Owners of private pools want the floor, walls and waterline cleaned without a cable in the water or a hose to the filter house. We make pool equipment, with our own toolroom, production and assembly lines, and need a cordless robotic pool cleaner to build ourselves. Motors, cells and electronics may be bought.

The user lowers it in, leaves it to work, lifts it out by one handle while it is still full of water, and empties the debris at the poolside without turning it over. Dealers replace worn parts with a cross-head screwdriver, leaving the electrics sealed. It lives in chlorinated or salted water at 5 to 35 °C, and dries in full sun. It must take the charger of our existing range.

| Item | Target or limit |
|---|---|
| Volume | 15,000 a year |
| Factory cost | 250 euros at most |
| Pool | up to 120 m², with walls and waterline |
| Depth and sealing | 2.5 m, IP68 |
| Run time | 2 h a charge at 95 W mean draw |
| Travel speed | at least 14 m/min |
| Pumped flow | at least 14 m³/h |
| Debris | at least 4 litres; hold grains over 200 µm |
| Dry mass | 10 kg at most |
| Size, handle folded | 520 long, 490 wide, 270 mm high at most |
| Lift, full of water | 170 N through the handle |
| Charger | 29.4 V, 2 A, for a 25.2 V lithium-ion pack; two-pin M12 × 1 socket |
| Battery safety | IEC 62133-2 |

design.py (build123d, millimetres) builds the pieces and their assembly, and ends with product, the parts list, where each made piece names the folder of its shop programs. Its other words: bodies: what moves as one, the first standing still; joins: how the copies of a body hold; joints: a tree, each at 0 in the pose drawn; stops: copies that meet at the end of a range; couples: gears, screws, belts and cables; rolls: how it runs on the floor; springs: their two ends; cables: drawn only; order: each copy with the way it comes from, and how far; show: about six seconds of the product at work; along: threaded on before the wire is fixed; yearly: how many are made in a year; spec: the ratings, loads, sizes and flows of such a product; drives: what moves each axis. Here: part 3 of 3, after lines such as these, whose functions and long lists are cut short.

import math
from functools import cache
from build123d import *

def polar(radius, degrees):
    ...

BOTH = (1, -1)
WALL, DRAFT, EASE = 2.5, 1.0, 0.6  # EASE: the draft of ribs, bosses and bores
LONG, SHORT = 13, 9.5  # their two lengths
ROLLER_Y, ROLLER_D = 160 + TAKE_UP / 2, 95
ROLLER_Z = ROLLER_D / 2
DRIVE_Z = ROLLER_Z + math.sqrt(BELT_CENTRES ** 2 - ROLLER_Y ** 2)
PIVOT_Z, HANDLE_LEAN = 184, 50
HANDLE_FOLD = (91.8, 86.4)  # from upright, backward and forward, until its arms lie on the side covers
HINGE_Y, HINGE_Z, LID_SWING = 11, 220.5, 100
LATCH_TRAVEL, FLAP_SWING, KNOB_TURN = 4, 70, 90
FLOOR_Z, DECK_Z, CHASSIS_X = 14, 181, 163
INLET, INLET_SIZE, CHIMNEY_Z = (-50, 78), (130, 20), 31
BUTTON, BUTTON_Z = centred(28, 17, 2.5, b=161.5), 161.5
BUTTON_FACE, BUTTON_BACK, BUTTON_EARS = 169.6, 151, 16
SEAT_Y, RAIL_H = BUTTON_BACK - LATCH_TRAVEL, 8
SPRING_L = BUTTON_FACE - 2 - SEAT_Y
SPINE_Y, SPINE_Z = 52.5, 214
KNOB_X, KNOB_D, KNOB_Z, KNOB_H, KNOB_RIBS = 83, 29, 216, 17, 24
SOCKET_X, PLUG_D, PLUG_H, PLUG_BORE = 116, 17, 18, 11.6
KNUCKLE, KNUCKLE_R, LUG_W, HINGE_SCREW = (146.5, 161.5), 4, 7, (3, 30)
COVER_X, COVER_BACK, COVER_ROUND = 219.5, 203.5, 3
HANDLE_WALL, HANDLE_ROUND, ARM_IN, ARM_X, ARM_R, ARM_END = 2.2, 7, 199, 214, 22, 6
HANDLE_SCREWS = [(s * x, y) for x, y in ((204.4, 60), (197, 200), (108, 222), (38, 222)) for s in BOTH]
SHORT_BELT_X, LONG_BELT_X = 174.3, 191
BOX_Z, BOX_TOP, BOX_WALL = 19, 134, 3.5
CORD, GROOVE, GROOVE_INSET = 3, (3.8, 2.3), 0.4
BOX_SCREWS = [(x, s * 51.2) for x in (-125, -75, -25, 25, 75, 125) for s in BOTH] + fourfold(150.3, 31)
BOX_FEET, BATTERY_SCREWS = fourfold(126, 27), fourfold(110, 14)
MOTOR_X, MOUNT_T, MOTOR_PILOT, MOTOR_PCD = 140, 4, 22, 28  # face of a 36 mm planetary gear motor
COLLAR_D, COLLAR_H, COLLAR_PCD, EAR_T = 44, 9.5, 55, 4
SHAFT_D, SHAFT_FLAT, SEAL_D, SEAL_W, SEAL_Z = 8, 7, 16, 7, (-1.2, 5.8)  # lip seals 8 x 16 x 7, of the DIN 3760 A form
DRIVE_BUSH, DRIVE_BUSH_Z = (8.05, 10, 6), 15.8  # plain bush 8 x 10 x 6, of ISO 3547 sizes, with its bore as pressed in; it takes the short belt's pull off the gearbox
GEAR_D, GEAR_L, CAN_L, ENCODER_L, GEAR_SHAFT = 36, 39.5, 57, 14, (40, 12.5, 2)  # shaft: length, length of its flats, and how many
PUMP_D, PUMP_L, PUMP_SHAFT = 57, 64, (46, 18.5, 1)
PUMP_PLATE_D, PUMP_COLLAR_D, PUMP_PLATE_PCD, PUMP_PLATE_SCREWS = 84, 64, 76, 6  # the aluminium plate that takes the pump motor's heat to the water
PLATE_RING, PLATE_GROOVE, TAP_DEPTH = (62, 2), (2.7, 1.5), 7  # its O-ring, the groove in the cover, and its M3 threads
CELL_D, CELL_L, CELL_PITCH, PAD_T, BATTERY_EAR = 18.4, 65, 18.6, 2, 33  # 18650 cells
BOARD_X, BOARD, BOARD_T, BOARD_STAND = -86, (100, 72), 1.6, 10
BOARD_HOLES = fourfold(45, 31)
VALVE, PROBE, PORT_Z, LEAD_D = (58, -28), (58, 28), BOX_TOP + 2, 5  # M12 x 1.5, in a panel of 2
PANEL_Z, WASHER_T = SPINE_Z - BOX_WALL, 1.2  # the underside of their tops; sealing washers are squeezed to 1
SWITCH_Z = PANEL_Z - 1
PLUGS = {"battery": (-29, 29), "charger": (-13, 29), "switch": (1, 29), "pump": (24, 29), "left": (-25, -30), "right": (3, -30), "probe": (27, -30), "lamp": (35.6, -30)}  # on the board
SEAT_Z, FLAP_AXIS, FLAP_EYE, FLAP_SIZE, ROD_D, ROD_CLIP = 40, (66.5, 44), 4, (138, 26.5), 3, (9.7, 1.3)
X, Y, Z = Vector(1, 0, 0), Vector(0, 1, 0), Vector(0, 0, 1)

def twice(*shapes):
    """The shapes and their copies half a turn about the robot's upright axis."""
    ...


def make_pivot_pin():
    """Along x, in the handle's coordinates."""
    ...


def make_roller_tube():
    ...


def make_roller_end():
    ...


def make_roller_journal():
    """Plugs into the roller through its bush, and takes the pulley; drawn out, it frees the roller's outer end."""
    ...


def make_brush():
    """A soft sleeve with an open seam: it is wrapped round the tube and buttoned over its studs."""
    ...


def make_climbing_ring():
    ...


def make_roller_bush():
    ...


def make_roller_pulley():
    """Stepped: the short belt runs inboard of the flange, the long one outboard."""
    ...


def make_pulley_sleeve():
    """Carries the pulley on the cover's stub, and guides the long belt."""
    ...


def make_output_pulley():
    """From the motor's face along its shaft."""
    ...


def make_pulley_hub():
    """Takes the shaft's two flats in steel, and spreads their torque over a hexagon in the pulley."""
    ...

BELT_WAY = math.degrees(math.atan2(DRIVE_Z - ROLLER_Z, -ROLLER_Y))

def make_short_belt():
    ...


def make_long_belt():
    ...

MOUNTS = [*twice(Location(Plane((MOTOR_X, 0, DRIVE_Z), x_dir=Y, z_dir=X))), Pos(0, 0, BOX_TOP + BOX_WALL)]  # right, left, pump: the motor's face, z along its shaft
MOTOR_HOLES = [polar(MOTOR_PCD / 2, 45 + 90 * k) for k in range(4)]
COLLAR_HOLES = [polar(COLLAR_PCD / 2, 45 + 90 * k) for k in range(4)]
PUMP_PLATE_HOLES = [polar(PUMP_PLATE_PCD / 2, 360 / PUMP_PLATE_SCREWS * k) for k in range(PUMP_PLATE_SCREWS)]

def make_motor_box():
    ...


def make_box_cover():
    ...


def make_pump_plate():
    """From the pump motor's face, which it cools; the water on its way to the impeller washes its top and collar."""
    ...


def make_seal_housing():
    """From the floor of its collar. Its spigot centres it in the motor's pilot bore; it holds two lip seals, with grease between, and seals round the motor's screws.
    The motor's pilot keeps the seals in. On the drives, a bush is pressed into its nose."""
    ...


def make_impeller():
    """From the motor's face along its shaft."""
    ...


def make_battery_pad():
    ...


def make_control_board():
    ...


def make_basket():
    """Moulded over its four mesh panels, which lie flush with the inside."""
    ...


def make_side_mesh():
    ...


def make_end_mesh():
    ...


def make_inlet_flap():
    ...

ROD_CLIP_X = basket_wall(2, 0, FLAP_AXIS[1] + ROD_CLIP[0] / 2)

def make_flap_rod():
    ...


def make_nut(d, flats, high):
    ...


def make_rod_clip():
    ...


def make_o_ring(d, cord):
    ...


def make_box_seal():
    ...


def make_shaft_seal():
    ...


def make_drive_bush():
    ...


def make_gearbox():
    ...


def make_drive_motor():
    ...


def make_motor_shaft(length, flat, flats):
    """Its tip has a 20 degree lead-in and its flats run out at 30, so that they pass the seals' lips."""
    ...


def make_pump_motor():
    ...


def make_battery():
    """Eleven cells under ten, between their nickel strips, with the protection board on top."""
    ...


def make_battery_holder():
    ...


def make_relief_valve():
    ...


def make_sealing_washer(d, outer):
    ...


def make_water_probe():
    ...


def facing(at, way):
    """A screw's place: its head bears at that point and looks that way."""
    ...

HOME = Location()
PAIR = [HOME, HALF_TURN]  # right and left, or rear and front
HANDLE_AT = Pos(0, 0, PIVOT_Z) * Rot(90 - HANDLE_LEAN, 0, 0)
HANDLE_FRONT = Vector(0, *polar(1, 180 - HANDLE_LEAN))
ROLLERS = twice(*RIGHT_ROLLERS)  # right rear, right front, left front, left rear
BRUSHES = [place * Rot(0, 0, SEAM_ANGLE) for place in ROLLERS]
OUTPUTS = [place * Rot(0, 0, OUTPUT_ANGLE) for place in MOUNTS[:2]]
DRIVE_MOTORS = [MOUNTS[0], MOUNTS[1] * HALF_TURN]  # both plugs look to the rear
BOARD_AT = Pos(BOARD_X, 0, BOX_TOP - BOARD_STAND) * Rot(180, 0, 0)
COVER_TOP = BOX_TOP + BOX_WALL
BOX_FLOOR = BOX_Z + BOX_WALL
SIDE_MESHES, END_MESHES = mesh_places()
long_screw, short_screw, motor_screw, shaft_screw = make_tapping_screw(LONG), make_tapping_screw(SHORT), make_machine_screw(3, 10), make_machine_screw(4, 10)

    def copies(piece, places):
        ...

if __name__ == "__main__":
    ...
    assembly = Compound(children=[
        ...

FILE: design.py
        *copies(make_pivot_pin(), [HANDLE_AT, HANDLE_AT * Rot(0, 180, 0)]),  # Pivot pin
        *copies(long_screw, [HANDLE_AT * facing((s * (ARM_X + 2), 0, 0), X * s) for s in BOTH]),  # Pivot screw
        *copies(make_roller_tube(), BRUSHES),  # Roller tube
        *copies(make_roller_end(), ROLLERS),  # Roller end
        *copies(make_roller_journal(), ROLLERS),  # Roller journal
        *copies(make_brush(), BRUSHES),  # Brush
        *copies(make_climbing_ring(), ROLLERS),  # Climbing ring
        *copies(make_roller_bush(), ROLLERS),  # Roller bush
        *copies(make_roller_pulley(), ROLLERS),  # Roller pulley
        *copies(make_pulley_sleeve(), ROLLERS),  # Pulley sleeve
        *copies(make_output_pulley(), OUTPUTS),  # Output pulley
        *copies(make_pulley_hub(), OUTPUTS),  # Pulley hub
        *copies(shaft_screw, [place * Pos(0, 0, GEAR_SHAFT[0] + WALL) for place in OUTPUTS]),  # Pulley screw
        *copies(make_short_belt(), twice(Location(Plane((SHORT_BELT_X, ROLLER_Y, ROLLER_Z), x_dir=(0, *polar(1, BELT_WAY)), z_dir=X)))),  # Short belt
        *copies(make_long_belt(), twice(Location(Plane((LONG_BELT_X, -ROLLER_Y, ROLLER_Z), x_dir=Y, z_dir=X)))),  # Long belt
        HOME * make_motor_box(),  # Motor box-1
        *copies(long_screw, [facing((x, y, FLOOR_Z + WALL), -Z) for x, y in BOX_FEET]),  # Foot screw
        Pos(0, 0, BOX_FLOOR - 1) * make_battery_pad(),  # Battery pad-1
        Pos(0, 0, BOX_FLOOR + PAD_T) * make_battery(),  # Battery-1
        Pos(0, 0, BOX_FLOOR + PAD_T) * make_battery_holder(),  # Battery holder-1
        *copies(long_screw, [facing((x, y, BATTERY_EAR + 3), Z) for x, y in BATTERY_SCREWS]),  # Battery screw
        *copies(make_gearbox(), DRIVE_MOTORS),  # Gearbox
        *copies(make_drive_motor(), DRIVE_MOTORS),  # Drive motor
        *copies(make_motor_shaft(*GEAR_SHAFT), OUTPUTS),  # Drive shaft
        MOUNTS[2] * make_pump_motor(),  # Pump motor-1
        MOUNTS[2] * make_motor_shaft(*PUMP_SHAFT),  # Pump shaft-1
        *copies(motor_screw, [place * Pos(x, y, MOUNT_T) for place in MOUNTS for x, y in MOTOR_HOLES]),  # Motor screw
        *copies(make_o_ring(38, 2.5), [place * Pos(0, 0, MOUNT_T + 1) for place in MOUNTS]),  # Housing O-ring
        *copies(make_seal_housing(), [place * Pos(0, 0, MOUNT_T) for place in MOUNTS]),  # Seal housing
        *copies(make_shaft_seal(), [place * Pos(0, 0, MOUNT_T + z) for place in MOUNTS for z in SEAL_Z]),  # Shaft seal
        *copies(make_drive_bush(), [place * Pos(0, 0, MOUNT_T + DRIVE_BUSH_Z) for place in MOUNTS[:2]]),  # Drive bush
        *copies(long_screw, [place * Pos(x, y, MOUNT_T + COLLAR_H + EAR_T) for place in MOUNTS[:2] for x, y in COLLAR_HOLES]),  # Housing screw
        *copies(motor_screw, [MOUNTS[2] * Pos(x, y, MOUNT_T + COLLAR_H + EAR_T) for x, y in COLLAR_HOLES]),  # Pump housing screw
        Pos(0, 0, BOX_TOP - GROOVE[1] / 2) * make_box_seal(),  # Box seal-1
        HOME * make_box_cover(),  # Box cover-1
        *copies(long_screw, [facing((x, y, COVER_TOP), Z) for x, y in BOX_SCREWS]),  # Box screw
        Pos(0, 0, COVER_TOP - PLATE_GROOVE[1] / 2) * make_o_ring(*PLATE_RING),  # Plate O-ring-1
        MOUNTS[2] * make_pump_plate(),  # Pump plate-1
        *copies(long_screw, [MOUNTS[2] * Pos(x, y, MOUNT_T) for x, y in PUMP_PLATE_HOLES]),  # Pump plate screw
        BOARD_AT * make_control_board(),  # Control board-1
        *copies(short_screw, [BOARD_AT * Pos(x, y, BOARD_T) for x, y in BOARD_HOLES]),  # Board screw
        Pos(*VALVE, PORT_Z) * make_relief_valve(),  # Relief valve-1
        Pos(*PROBE, PORT_Z) * make_water_probe(),  # Water probe-1
        *copies(make_sealing_washer(12, 15), [Pos(*VALVE, PORT_Z), Pos(*PROBE, PORT_Z), Pos(SOCKET_X, 0, PANEL_Z - WASHER_T)]),  # Sealing washer
        *copies(make_nut(12, 18, 5), [Pos(*at, BOX_TOP - 5) for at in (VALVE, PROBE)]),  # Gland nut
        MOUNTS[2] * make_impeller(),  # Impeller-1
        MOUNTS[2] * Pos(0, 0, PUMP_SHAFT[0] + WALL) * shaft_screw,  # Impeller screw-1
        *copies(make_basket(), PAIR),  # Filter basket
        *copies(make_side_mesh(), twice(*SIDE_MESHES)),  # Side filter mesh
        *copies(make_end_mesh(), twice(*END_MESHES)),  # End filter mesh
        *copies(make_inlet_flap(), twice(Location(Plane((INLET[0], *FLAP_AXIS), x_dir=Y, z_dir=X)))),  # Inlet flap
        *copies(make_flap_rod(), twice(facing((0, *FLAP_AXIS), X))),  # Flap rod
        *copies(make_rod_clip(), twice(*[facing((s * ROD_CLIP_X, *FLAP_AXIS), X * s) for s in BOTH])),  # Rod clip
    ])


# ---------------------------------------------------------------- the product
def named(piece, *numbers):
    return [f"{piece}-{n}" for n in numbers]


def run(piece, first, count):
    return named(piece, *range(first, first + count))


def made(folder, material, finish, **more):
    return {"folder": folder, "material": material, "finish": finish, **more}


def steel(name):
    return {"bought": name, "material": "stainless steel 316", "finish": "stainless steel"}


def unit(name, material, finish, grams, **more):
    return {"bought": name, "material": material, "finish": finish, "grams": grams, **more}


def thread(male, d, pitch, start, end, x=0.0, y=0.0):
    return {"male": male, "d": d, "pitch": pitch, "from": [x, y, start], "to": [x, y, end]}


def hinge_threads(side):
    """In the inner lugs of the rear (1) or front (-1) lid."""
    mouth = KNUCKLE[0] - 0.5
    return [{"male": False, "d": 3, "pitch": 0.5, "from": [s * mouth, side * HINGE_Y, HINGE_Z], "to": [s * (mouth - LUG_W), side * HINGE_Y, HINGE_Z]} for s in BOTH]


def put(copies, way=None, travel=40, **more):
    step = {"put": [copies] if isinstance(copies, str) else copies, **more}
    return {**step, "from": list(way), "travel": travel} if way is not None else step


def hinge(name, moves, at, axis, on="frame", **more):
    return {"name": name, "type": "hinge", "on": on, "moves": moves, "at": list(at), "axis": list(axis), **more}


def slide(name, moves, at, axis, **more):
    return {**hinge(name, moves, at, axis, **more), "type": "slide"}


def lead(d, colour, plug, *points, pin=0.0):
    """A lead from its plug on the board, so many pins from its middle, through (x, y, z, direction) points."""
    start = (BOARD_AT * Pos(*PLUGS[plug], BOARD_T) * Pos(pin * 3.96, 0)).position
    return {"d": d, "finish": colour, "through": [["frame", list(start), [0, 0, -1]], *[["frame", list(p[:3]), list(p[3])] for p in points]]}


WHITE, BLACK, GRAPHITE, SILVER, IVORY = "#f2f2f2 plastic", "#1c1c1e plastic", "#45464a plastic", "#8b8d91 plastic", "#ece8da plastic"
POM = "acetal (POM)"
GEAR_MOTOR = "planetary gear motor 36 mm, 51:1, 24 V, 110 rpm, 1.5 N m, 17 W, Hall encoder, EMI suppressed, 8 x 40 stainless shaft"  # the catalogue's motor, ordered with a longer, polished shaft, two flats and a tapped end
PUMP_MOTOR = "brushless motor 57 mm, 24 V, 65 W, 2800 rpm, 0.22 N m, two 608 bearings, Hall sensors and driver built in, 8 x 46 stainless shaft"
BATTERY = "lithium-ion battery pack 7S3P 18650, 25.2 V 10.5 Ah, 265 Wh, with protection board (BMS) and thermistor"
SWITCH = "sealed rotary switch, on-off with detent, 30 V 10 A, IP68, M10 bush with locating peg, red and blue 24 V LED behind a clear slit knurled shaft, potted leads"
FACE_THREADS = [thread(False, 3, 0.5, 0, -7, x, y) for x, y in MOTOR_HOLES]
SIDES = [("right", 1, X), ("left", 2, -X)]
ENDS = [("rear", 1, Y), ("front", 2, -Y)]
WHEELS = [("right rear", 1, ROLLER_Y), ("right front", 2, -ROLLER_Y), ("left front", 3, -ROLLER_Y), ("left rear", 4, ROLLER_Y)]
UP, DOWN, ACROSS = (0, 0, 1), (0, 0, -1), (1, 0, 0)
HANDLE_RANGE = [round(HANDLE_LEAN - s * fold, 1) for s, fold in zip(BOTH, HANDLE_FOLD)]
LID_CLEAR = {"rear": {"handle": HANDLE_RANGE[1], "rear latch": LATCH_TRAVEL}, "front": {"front latch": LATCH_TRAVEL}}


def shaft_steps(k, way):
    """Screws, O-ring and seal housing of the k-th motor; both seals go in from the motor's side, a drive's bush from the pulley's."""
    bush = [put(f"Drive bush-{k}", way, 15)] if k < 3 else []
    return [put(run("Motor screw", 4 * k - 3, 4), way), put(f"Housing O-ring-{k}", way),
            {"group": f"seals {k}", "steps": [put(f"Seal housing-{k}"), *bush, put(f"Shaft seal-{2 * k}", -way, 25), put(f"Shaft seal-{2 * k - 1}", -way, 20)]},
            put(f"@seals {k}", way, 50), put(run("Housing screw", 4 * k - 3, 4) if k < 3 else run("Pump housing screw", 1, 4), way, 20)]


def roller_steps(k, way):
    """The k-th roller is built aside, and pushed onto its centre support."""
    return [{"group": f"roller {k}", "steps": [put(f"Roller tube-{k}"), put(f"Roller end-{k}", way, 20), put(f"Brush-{k}", in_place="wound"), put(f"Climbing ring-{k}", way, 60)]}, put(f"@roller {k}", way)]


product = {
    "name": "Cordless robotic pool cleaner",
    "yearly": 15000,
    "pieces": {
        "Chassis": made("chassis", "ABS", BLACK),
        "Side plate": made("side_plate", "ABS", BLACK),
        "Centre support": made("centre_support", POM, BLACK),
        "Drain flap": made("drain_flap", "silicone", "black rubber"),
        "Inlet seal": made("inlet_seal", "foam", "black foam"),
        "Upper shell": made("upper_shell", "ASA", GRAPHITE),
        "End band": made("end_band", "ASA", SILVER),
        "Latch button": made("latch_button", POM, SILVER),
        "Latch spring": made("latch_spring", "stainless steel 316", "stainless steel"),
        "Spine": made("spine", "ASA", BLACK),
        "Tower seal": made("tower_seal", "foam", "black foam"),
        "Outlet grille": made("outlet_grille", "ASA", SILVER),
        "Switch knob": made("switch_knob", "PC", "clear"),
        "Charging plug": made("charging_plug", "silicone", "#2f86c8 plastic"),
        "Rear lid": made("rear_lid", "ASA", "#29292b plastic", threads=hinge_threads(1)),
        "Front lid": made("front_lid", "ASA", "#29292b plastic", threads=hinge_threads(-1)),
        "Side cover": made("side_cover", "ASA", WHITE),
        "Side insert": made("side_insert", "ASA", "#4399d2 plastic"),
        "Pivot plate": made("pivot_plate", "ASA", GRAPHITE),
        "Pivot pin": made("pivot_pin", POM, WHITE),
        "Handle front shell": made("handle_front", "ASA", WHITE),
        "Handle rear shell": made("handle_rear", "ASA", WHITE),
        "Handle float": made("handle_float", "foam", "white foam"),
        "Right handle strip": made("right_strip", "ASA", BLACK),
        "Left handle strip": made("left_strip", "ASA", BLACK),
        "Roller tube": made("roller_tube", "PP", "#a4a6a9 plastic"),
        "Roller end": made("roller_end", POM, BLACK),
        "Roller journal": made("roller_journal", POM, IVORY),
        "Brush": made("brush", "TPE", "#2b2b2d plastic"),
        "Climbing ring": made("climbing_ring", "foam", "#626366 plastic"),
        "Roller bush": made("roller_bush", "HDPE", IVORY),
        "Roller pulley": made("roller_pulley", POM, IVORY),
        "Pulley sleeve": made("pulley_sleeve", "HDPE", BLACK),
        "Output pulley": made("output_pulley", POM, IVORY),
        "Pulley hub": made("pulley_hub", "stainless steel 316", "stainless steel"),
        "Motor box": made("motor_box", "PC-ABS V0", BLACK),
        "Box cover": made("box_cover", "PC-ABS V0", BLACK),
        "Pump plate": made("pump_plate", "aluminium 6061-T6", "dark grey anodised aluminium", threads=[thread(False, 3, 0.5, MOUNT_T + COLLAR_H, MOUNT_T + COLLAR_H - TAP_DEPTH, x, y) for x, y in COLLAR_HOLES]),
        "Seal housing": made("seal_housing", POM, IVORY),
        "Impeller": made("impeller", "PP-GF30", IVORY),
        "Battery pad": made("battery_pad", "foam", "black foam"),
        "Control board": made("control_board", "FR4", "green"),
        "Filter basket": made("basket", "PP", IVORY),
        "Side filter mesh": made("side_mesh", "fabric", "#d9dde0 plastic"),  # both meshes are woven nylon monofilament, 180 micron
        "End filter mesh": made("end_mesh", "fabric", "#d9dde0 plastic"),
        "Inlet flap": made("inlet_flap", "PVC", BLACK),
        "Flap rod": made("flap_rod", "stainless steel 316", "stainless steel"),
        **{f"{use} screw": steel(f"TAPPING 3.5x{LONG}") for use in ("Plate", "Shell", "Spine", "Cover", "Pivot plate", "Tongue", "Handle", "Strip", "Pivot", "Foot", "Battery", "Box", "Housing", "Pump plate")},
        **{f"{use} screw": steel(f"TAPPING 3.5x{SHORT}") for use in ("Support", "Grille", "Board")},
        "Motor screw": steel("ISO7045 M3x10 with nylon locking patch"),
        "Pump housing screw": steel("ISO7045 M3x10 with nylon locking patch"),
        "Pulley screw": steel("ISO7045 M4x10 with nylon locking patch"),
        "Impeller screw": steel("ISO7045 M4x10 with nylon locking patch"),
        "Hinge screw": steel("ISO7045 M3x30 with nylon locking patch"),
        "Rod clip": unit("push-on retaining clip for a 3 mm shaft, 9.7 across, stainless", "stainless steel 316", "stainless steel", 0.1),
        "Short belt": unit("timing belt HTD 5M, 5 mm pitch, 9 wide, endless, 450 long, 90 teeth", "rubber CR", "black rubber", 14),
        "Long belt": unit("timing belt T10, 16 wide, endless, 800 long, 80 teeth, polyurethane with aramid cords", "TPU", "#cfca6a plastic", 50),
        "Shaft seal": unit("rotary shaft seal 8 x 16 x 7, type A, FKM, stainless spring", "rubber FKM", "black rubber", 2.5),
        "Drive bush": unit("plain bush 8 x 10 x 6, self-lubricating plastic, for use under water", POM, IVORY, 0.25),
        "Housing O-ring": {"bought": "ORING 38x2.5", "material": "rubber EPDM", "finish": "black rubber"},
        "Plate O-ring": {"bought": f"ORING {PLATE_RING[0]}x{PLATE_RING[1]}", "material": "rubber EPDM", "finish": "black rubber"},
        "Box seal": unit("O-ring 233 x 3, silicone", "silicone", "#b5402e plastic", 6),
        "Gearbox": unit(GEAR_MOTOR, "steel", "steel", 182, threads=FACE_THREADS),
        "Drive motor": unit(GEAR_MOTOR, "zinc steel", "zinc steel", 227),
        "Drive shaft": unit(GEAR_MOTOR, "stainless steel 316", "stainless steel", 20, threads=[thread(False, 4, 0.7, GEAR_SHAFT[0], GEAR_SHAFT[0] - 10)]),
        "Pump motor": unit(PUMP_MOTOR, "aluminium", "black paint", 730, threads=FACE_THREADS),
        "Pump shaft": unit(PUMP_MOTOR, "stainless steel 316", "stainless steel", 22, threads=[thread(False, 4, 0.7, PUMP_SHAFT[0], PUMP_SHAFT[0] - 10)]),
        "Battery": unit(BATTERY, "steel", "#2d6fc2 plastic", 1070),

        "Battery holder": unit(BATTERY, "PC-ABS V0", BLACK, 50),
        "Power switch": unit(SWITCH, "PBT-GF30", BLACK, 22, threads=[thread(True, 10, 0.75, 0, 8)]),
        "Switch shaft": unit(SWITCH, "PC", "clear", 1),
        "Switch washer": unit("flat sealing washer M10, 14 x 1.2, EPDM", "rubber EPDM", "black rubber", 0.1),
        "Switch nut": unit("thin panel nut M10x0.75, hexagon 12, 2 thick, stainless", "stainless steel 316", "stainless steel", 0.8, threads=[thread(False, 10, 0.75, 0, 2)]),
        "Charging socket": unit("charging socket M12, 2 pins, 30 V 4 A, IP68, rear mount, potted lead", "PBT-GF30", BLACK, 12, threads=[thread(True, 12, 1, SWITCH_Z - SPINE_Z, 3.5)]),
        "Socket nut": unit("thin panel nut M12x1, hexagon 14, 2 thick, stainless", "stainless steel 316", "stainless steel", 0.9, threads=[thread(False, 12, 1, 0, 2)]),
        "Relief valve": unit("battery enclosure pressure relief valve M12 x 1.5, opens outward at 0.3 bar, IP68", "PBT-GF30", BLACK, 4, threads=[thread(True, 12, 1.5, 1, -7)]),
        "Water probe": unit("water sensor M12 x 1.5, two stainless electrodes, 3.3 V, IP68", "PBT-GF30", BLACK, 6, threads=[thread(True, 12, 1.5, 1, -7)]),
        "Sealing washer": unit("flat sealing washer M12, 15 x 1.2, EPDM", "rubber EPDM", "black rubber", 0.1),
        "Gland nut": unit("gland locknut M12 x 1.5, nylon", "PA6", "light grey plastic", 1, threads=[thread(False, 12, 1.5, 0, 5)]),
    },
    "bodies": {
        "frame": ["Chassis-1"],
        **{f"{side} output": [f"Drive shaft-{k}", f"Output pulley-{k}", f"Pulley hub-{k}", f"Pulley screw-{k}"] for side, k, _ in SIDES},
        **{f"{wheel} roller": [f"{piece}-{k}" for piece in ("Roller tube", "Roller end", "Roller journal", "Brush", "Climbing ring", "Roller pulley")] for wheel, k, _ in WHEELS},
        "impeller": ["Pump shaft-1", "Impeller-1", "Impeller screw-1"],
        "handle": ["Handle front shell-1", "Handle rear shell-1", "Right handle strip-1", "Left handle strip-1", *run("Handle screw", 1, len(HANDLE_SCREWS)),
                   *[f"{piece}-{k}" for piece in ("Handle float", "Strip screw", "Pivot pin", "Pivot screw") for k in (1, 2)]],
        **{f"{end} lid": [f"{end.title()} lid-1", *run("Hinge screw", 2 * k - 1, 2)] for end, k, _ in ENDS},
        **{f"{end} button": [f"Latch button-{k}"] for end, k, _ in ENDS},
        **{f"{end} basket": [f"Filter basket-{k}", f"Flap rod-{k}", *run("Rod clip", 2 * k - 1, 2), *run("Side filter mesh", 2 * k - 1, 2), *run("End filter mesh", 2 * k - 1, 2)] for end, k, _ in ENDS},
        **{f"{end} flap": [f"Inlet flap-{k}"] for end, k, _ in ENDS},
        "knob": ["Switch shaft-1", "Switch knob-1"],
    },
    "joins": [
        *[[f"Drain flap-{k}", "Chassis-1", "snap"] for k in (1, 2)],
        *[[f"Inlet seal-{k}", "Chassis-1", "glue"] for k in (1, 2)],
        ["Tower seal-1", "Spine-1", "glue"],
        ["Battery pad-1", "Motor box-1", "glue"],  # self-adhesive
        ["Switch knob-1", "Switch shaft-1", "press"],
        ["Charging plug-1", "Charging socket-1", "press"],
        *[join for _, k, _ in WHEELS for join in ([f"Roller end-{k}", f"Roller tube-{k}", "press"], [f"Brush-{k}", f"Roller tube-{k}", "snap"],
                                                  [f"Climbing ring-{k}", f"Brush-{k}", "press"])],  # the roller's end is also keyed and shut in
        *[[f"Pulley hub-{k}", f"Output pulley-{k}", "press"] for k in (1, 2)],
        *[[f"Shaft seal-{k}", f"Seal housing-{(k + 1) // 2}", "press"] for k in range(1, 7)],
        *[[f"Drive bush-{k}", f"Seal housing-{k}", "press"] for k in (1, 2)],
        *[[f"Flap rod-{k}", f"Filter basket-{k}", "press"] for k in (1, 2)],
        *[[f"Rod clip-{k}", f"Flap rod-{(k + 1) // 2}", "press"] for k in (1, 2, 3, 4)],
        *[[f"{panel} filter mesh-{k}", f"Filter basket-{(k + 1) // 2}", "overmould"] for panel in ("Side", "End") for k in (1, 2, 3, 4)],
    ],
    "joints": [
        *[hinge(f"{side} drive", f"{side} output", (way.X * MOTOR_X, 0, DRIVE_Z), ACROSS) for side, _, way in SIDES],
        *[hinge(f"{wheel} roller", f"{wheel} roller", (CHASSIS_X * (1 if k < 3 else -1), y, ROLLER_Z), ACROSS) for wheel, k, y in WHEELS],
        hinge("pump", "impeller", (0, 0, COVER_TOP), UP),
        hinge("handle", "handle", (0, 0, PIVOT_Z), ACROSS, range=HANDLE_RANGE, holds_by="posed"),  # it swings freely: its floats raise it in water, and in air it falls onto the side covers
        *[slide(f"{end} latch", f"{end} button", (0, way.Y * BUTTON_FACE, BUTTON_Z), -way, range=[0, LATCH_TRAVEL]) for end, _, way in ENDS],
        # one lid opens fully at a time; two open lids lean on each other just past upright
        *[hinge(f"{end} lid", f"{end} lid", (0, way.Y * HINGE_Y, HINGE_Z), (way.Y, 0, 0), range=[0, LID_SWING], after=LID_CLEAR[end]) for end, _, way in ENDS],
        *[slide(f"{end} basket", f"{end} basket", (0, way.Y * INLET[1], DECK_Z), UP, range=[0, 165], comes_out=True, holds_by="hand", after={**LID_CLEAR[end], f"{end} lid": LID_SWING}) for end, _, way in ENDS],
        *[hinge(f"{end} flap", f"{end} flap", (way.Y * INLET[0], way.Y * FLAP_AXIS[0], FLAP_AXIS[1]), (way.Y, 0, 0), on=f"{end} basket", range=[0, FLAP_SWING], holds_by="load") for end, _, way in ENDS],
        hinge("switch", "knob", (KNOB_X, 0, KNOB_Z), DOWN, range=[0, KNOB_TURN], holds_by=["Switch shaft-1", "Power switch-1"]),
    ],
    "stops": [
        *[{"joint": "handle", "at": at, "between": [f"Handle {half} shell-1", "Side cover-1"]} for at, half in zip(HANDLE_RANGE, ("rear", "front"))],
        *[{"joint": f"{end} {joint}", "at": at, "between": pair} for end, k, _ in ENDS for joint, at, pair in (
            ("latch", 0, [f"Latch button-{k}", f"End band-{k}"]), ("latch", LATCH_TRAVEL, [f"Latch button-{k}", "Upper shell-1"]),
            ("lid", 0, [f"{end.title()} lid-1", f"End band-{k}"]), ("lid", LID_SWING, [f"{end.title()} lid-1", "Spine-1"]),
            ("basket", 0, [f"Filter basket-{k}", "Upper shell-1"]),
            ("flap", 0, [f"Inlet flap-{k}", f"Filter basket-{k}"]), ("flap", FLAP_SWING, [f"Inlet flap-{k}", f"Filter basket-{k}"]))],
    ],
    "couples": [
        {"follows": "right rear roller", "drive": "right drive", "between": ["Roller pulley-1", "Output pulley-1"], "belt": "Short belt-1"},
        {"follows": "right front roller", "drive": "right rear roller", "between": ["Roller pulley-2", "Roller pulley-1"], "belt": "Long belt-1"},
        {"follows": "left front roller", "drive": "left drive", "between": ["Roller pulley-3", "Output pulley-2"], "belt": "Short belt-2"},
        {"follows": "left rear roller", "drive": "left front roller", "between": ["Roller pulley-4", "Roller pulley-3"], "belt": "Long belt-2"},
    ],
    "drives": [
        *[{"joint": f"{side} drive", "by": [f"Drive motor-{k}", f"Drive shaft-{k}"], "rated": 1.5, "peak": 3, "speed": 660} for side, k, _ in SIDES],
        {"joint": "pump", "by": ["Pump motor-1", "Pump shaft-1"], "rated": 0.22, "peak": 0.3, "speed": 16800},
    ],
    "rolls": {"along": [0, -1, 0], "wheels": [[f"{wheel} roller", f"Brush-{k}"] for wheel, k, _ in WHEELS], "driven_by": "right rear roller"},
    "springs": [{"copy": f"Latch spring-{k}", "from": ["frame", [0, way.Y * SEAT_Y, BUTTON_Z]], "to": [f"{end} button", [0, way.Y * (SEAT_Y + SPRING_L), BUTTON_Z]]} for end, k, way in ENDS],
    # Supply rails
    #   VBAT 25.2 V (21 to 29.4), 10 A fuse: battery, J1, fuse F1, power switch on J2; 4 A at work, 5 A at rated load, 7 A with both drives stalled. The switch cuts every drive.
    #   +3V3 0.1 A: step-down converter U1, fed through D6 from VBAT or through D7 from the charger, for controller, inertial sensor, encoders and water probe.
    #   Charger 29.4 V 2 A: socket, J3, charge switch Q3, diode D1, fuse, battery. It wakes the controller even with the knob off; Q3 is open until the controller
    #   finds the pack between 0 and 45 C, and the motors are held still. R22 bleeds D1's leakage, so that the socket is dead and no charger is seen where there is none.
    # Loads and inputs
    #   Left and right gear motors, 1 A rated, 2 A limit: DRV8871 bridges U3 and U4, with their encoders, on the six-way leads from J4 and J5.
    #   Pump motor, 3 A: high-side switch Q1, red and black cores from J6; speed command and tacho in the blue pair.
    #   Water probe: controller input, lead from J7. Pack thermistor: third core of the battery lead.
    #   Status lamp in the switch, red and blue, 8 mA each, which lights the clear knob: on U1's input, low-side switches Q5 and Q6, lead from J8.
    "cables": [
        # the leads to battery and gear motors hang in loops, so that the box's cover lifts 90 before they are unplugged
        *[lead(d, colour, "battery", (-131, -29 - 4 * k, 58, DOWN), (-120, -29 - 4 * k, 46, ACROSS), (-108, -29 - 4 * k, 57, UP), (-94, -27 - 4 * k, 69, ACROSS), (-60, -16 - 4 * k, 61.7, ACROSS), pin=k) for k, d, colour in ((-1, 2.6, "red rubber"), (0, 2.6, "black rubber"), (1, 1.4, "yellow rubber"))],
        lead(LEAD_D, "black rubber", "switch", (-66, -34, 94, ACROSS), (36, -35, 100, ACROSS), (KNOB_X, 0, BOX_TOP + 4, UP), (KNOB_X, 0, SWITCH_Z - 27, UP)),
        lead(LEAD_D, "black rubber", "charger", (-80, -35, 86, ACROSS), (70, -35, 96, ACROSS), (SOCKET_X, 0, BOX_TOP + 4, UP), (SOCKET_X, 0, SPINE_Z - 24, UP)),
        lead(2.5, "green rubber", "lamp", (-34, 34, 106, ACROSS), (52, 32, 106, ACROSS), (KNOB_X, 7.5, BOX_TOP + 2, UP), (KNOB_X, 7.5, SWITCH_Z - 22, UP)),
        *[lead(d, colour, "pump", (-44, -30, 108 + 3 * k, ACROSS), (-18, -39, 80 + 2.5 * k, ACROSS), (-6, -PUMP_D / 2 - 1.5, COVER_TOP - PUMP_L + 7 + 2.5 * k, ACROSS), pin=1.25 * k - 0.25) for k, d, colour in ((-1, 2, "red rubber"), (0, 2, "black rubber"), (1, 2.2, "blue rubber"))],
        lead(3.5, "grey rubber", "left", (-122, 32, 80, DOWN), (-106, 33, 66, ACROSS), (-60, 35, 70, ACROSS), (-36.5, 19, DRIVE_Z, (0, -1, 0))),
        lead(3.5, "grey rubber", "right", (-63, 35, 102, ACROSS), (62, 35, 98, ACROSS), (76, 35, 85, DOWN), (62, 35, 72, (-1, 0, 0)), (36.5, 19, DRIVE_Z, (0, -1, 0))),
        lead(2.5, "white rubber", "probe", (-47, 35, 111, ACROSS), (38, 35, 112, ACROSS), (*PROBE, PORT_Z - 7, UP)),
    ],
    "order": [
        put("Chassis-1"),
        put(named("Drain flap", 1, 2), DOWN, 15),
        put(named("Inlet seal", 1, 2), UP, 30),
        {"group": "sealed unit", "steps": [
            put("Motor box-1"), put("Battery pad-1", UP, 120), put(["Battery-1", "Battery holder-1"], UP, 120), put(run("Battery screw", 1, 4), UP, 120),
            *[step for _, k, way in SIDES for step in (put([f"Gearbox-{k}", f"Drive motor-{k}", f"Drive shaft-{k}"], path=[list(-way * 42), [0, 0, 80]]), *shaft_steps(k, way))],
            put("Box seal-1", UP, 10),
            {"group": "cover", "steps": [
                put("Box cover-1"), put("Plate O-ring-1", UP, 10), put("Pump plate-1", UP, 20), put(run("Pump plate screw", 1, PUMP_PLATE_SCREWS), UP, 20),
                put(["Pump motor-1", "Pump shaft-1"], DOWN, 65), *shaft_steps(3, Z),
                put(named("Sealing washer", 1, 2), UP, 10), put(["Relief valve-1", "Water probe-1"], UP, 20), put(named("Gland nut", 1, 2), DOWN, 20),
                {"group": "switch", "steps": [put(["Power switch-1", "Switch shaft-1"]), put("Switch washer-1", UP, 25)]}, put("@switch", DOWN, 110), put("Switch nut-1", UP, 20),
                {"group": "socket", "steps": [put("Charging socket-1"), put("Sealing washer-3", UP, 20)]}, put("@socket", DOWN, 105), put("Socket nut-1", UP, 20),
                put("Control board-1", DOWN, 20), put(run("Board screw", 1, 4), DOWN, 20)]},
            put("@cover", UP, 80), put(run("Box screw", 1, len(BOX_SCREWS)), UP, 20), put("Impeller-1", UP, 30), put("Impeller screw-1", UP, 20)]},
        put("@sealed unit", UP, 170),
        *[step for side, k, way in SIDES for step in (
            {"group": f"{side} plate", "steps": [put(f"Side plate-{k}"), put(run("Roller bush", 2 * k - 1, 2), -way, 25)]}, put(f"@{side} plate", way), put(run("Plate screw", 6 * k - 5, 6), way, 20))],
        put(run("Foot screw", 1, 4), DOWN, 20),  # only now, when the plates have located the box
        *[step for (end, k, _), (right, left) in zip(ENDS, ((1, 4), (2, 3))) for step in (
            {"group": f"{end} rollers", "steps": [put(f"Centre support-{k}"), *roller_steps(right, X), *roller_steps(left, -X)]}, put(f"@{end} rollers", DOWN, 90), put(run("Support screw", 2 * k - 1, 2), DOWN, 20))],
        *[step for side, k, way in SIDES for step in (
            put(run("Roller journal", 2 * k - 1, 2), way), {"group": f"{side} pulley", "steps": [put(f"Output pulley-{k}"), put(f"Pulley hub-{k}", -way, 20)]},
            put(f"@{side} pulley", way), put(f"Pulley screw-{k}", way, 20), put(f"Short belt-{k}", way), put(run("Roller pulley", 2 * k - 1, 2), way), put(f"Long belt-{k}", way))],
        put("Upper shell-1", UP, 135),
        *[step for _, k, way in ENDS for step in (put(f"Latch spring-{k}", way, 25), put(f"Latch button-{k}", way, 25), put(f"End band-{k}", way))],
        put(run("Shell screw", 1, 4), UP, 20),
        *[step for side, k, way in SIDES for step in (
            {"group": f"{side} pivot", "steps": [put(f"Pivot pin-{k}"), put(f"Pivot plate-{k}", way, 50)]},
            put(f"@{side} pivot", way), put(f"Pivot plate screw-{k}", way), put(run("Tongue screw", 2 * k - 1, 2), -way, 20))],
        {"group": "spine", "steps": [put("Spine-1"), put("Tower seal-1", DOWN, 30), put("Outlet grille-1", UP, 10), put(named("Grille screw", 1, 2), UP, 15)]},
        put("@spine", UP, 65), put(run("Spine screw", 1, 4), UP, 50), put("Switch knob-1", UP, 20), put("Charging plug-1", UP, 15),
        *[step for end, k, way in ENDS for step in (
            {"group": f"{end} basket", "steps": [
                put(f"Filter basket-{k}"),  # its mesh panels come with it from the mould
                *[put(f"{panel} filter mesh-{2 * k - 1 + n}", path=[list(inward * (s * way.Y)), [0, 0, 175]]) for panel, inward in (("Side", Y * 3), ("End", X * -2)) for n, s in enumerate(BOTH)],
                put(f"Inlet flap-{k}", UP, 190), put(f"Flap rod-{k}", ACROSS, 295), *[put(f"Rod clip-{2 * k - 1 + n}", X * (s * way.Y), 10) for n, s in enumerate(BOTH)]]},
            put(f"@{end} basket", UP, 170))],
        *[put(f"{end.title()} lid-1", UP, 30, aside={f"Latch button-{k}": list(-way * LATCH_TRAVEL)}) for end, k, way in ENDS],
        put(named("Hinge screw", 1, 4), ACROSS, 35), put(named("Hinge screw", 2, 3), -X, 35),
        put("Handle rear shell-1", -HANDLE_FRONT, 15), put(named("Handle float", 1, 2), HANDLE_FRONT, 45), put("Handle front shell-1", HANDLE_FRONT), put(run("Handle screw", 1, len(HANDLE_SCREWS)), -HANDLE_FRONT, 55),
        *[step for side, k, way in SIDES for step in (
            put(f"{side.title()} handle strip-1", way, 20), put(f"Strip screw-{k}", -way), put(f"Pivot screw-{k}", way, 25),
            {"group": f"{side} cover", "steps": [put(f"Side cover-{k}"), put([*run("Pulley sleeve", 2 * k - 1, 2), f"Side insert-{k}"], -way, 50)]},
            put(f"@{side} cover", way, 65), put(run("Cover screw", 4 * k - 3, 4), way, 30))],
    ],
    "show": [
        {"move": {"switch": KNOB_TURN, "handle": HANDLE_LEAN}, "seconds": 0.8},
        {"move": {"right drive": 720, "left drive": 720, "pump": 3600, "front flap": FLAP_SWING, "rear flap": FLAP_SWING}, "seconds": 2.2, "steady": True},
        {"move": {"right drive": 360, "left drive": 360, "pump": 5400}, "seconds": 1, "steady": True},
        {"move": {"switch": 0, "handle": 0, "front flap": 0, "rear flap": 0, "front latch": LATCH_TRAVEL}, "seconds": 0.6},
        {"move": {"front lid": LID_SWING}, "seconds": 0.8},
        {"move": {"front basket": 120, "front latch": 0}, "seconds": 0.8},
    ],
    "spec": {
        "size": [2 * COVER_X, None, None],
        "grams": 9000,
        "volts": 25.2, "watts": 95, "ip": 68, "run_hours": 2, "depth_m": 2.5,
        "loads": [{"on": "Handle front shell-1", "newtons": 170, "at": list((HANDLE_AT * Pos(0, 222, 0)).position), "way": [0, *polar(1, 90 - HANDLE_LEAN)]},  # lifted out full of water
                  *[{"joint": f"{side} drive", "newton_metres": 1.5} for side, _, _ in SIDES]],
        "flows": [{"of": "water", "bar": 0.05, "in": [way.Y * INLET[0], way.Y * INLET[1], FLOOR_Z + 4], "out": [0, 25, SPINE_Z - 8], "open": {f"{end} flap": FLAP_SWING}, "bore": 15} for end, _, way in ENDS],
    },
}
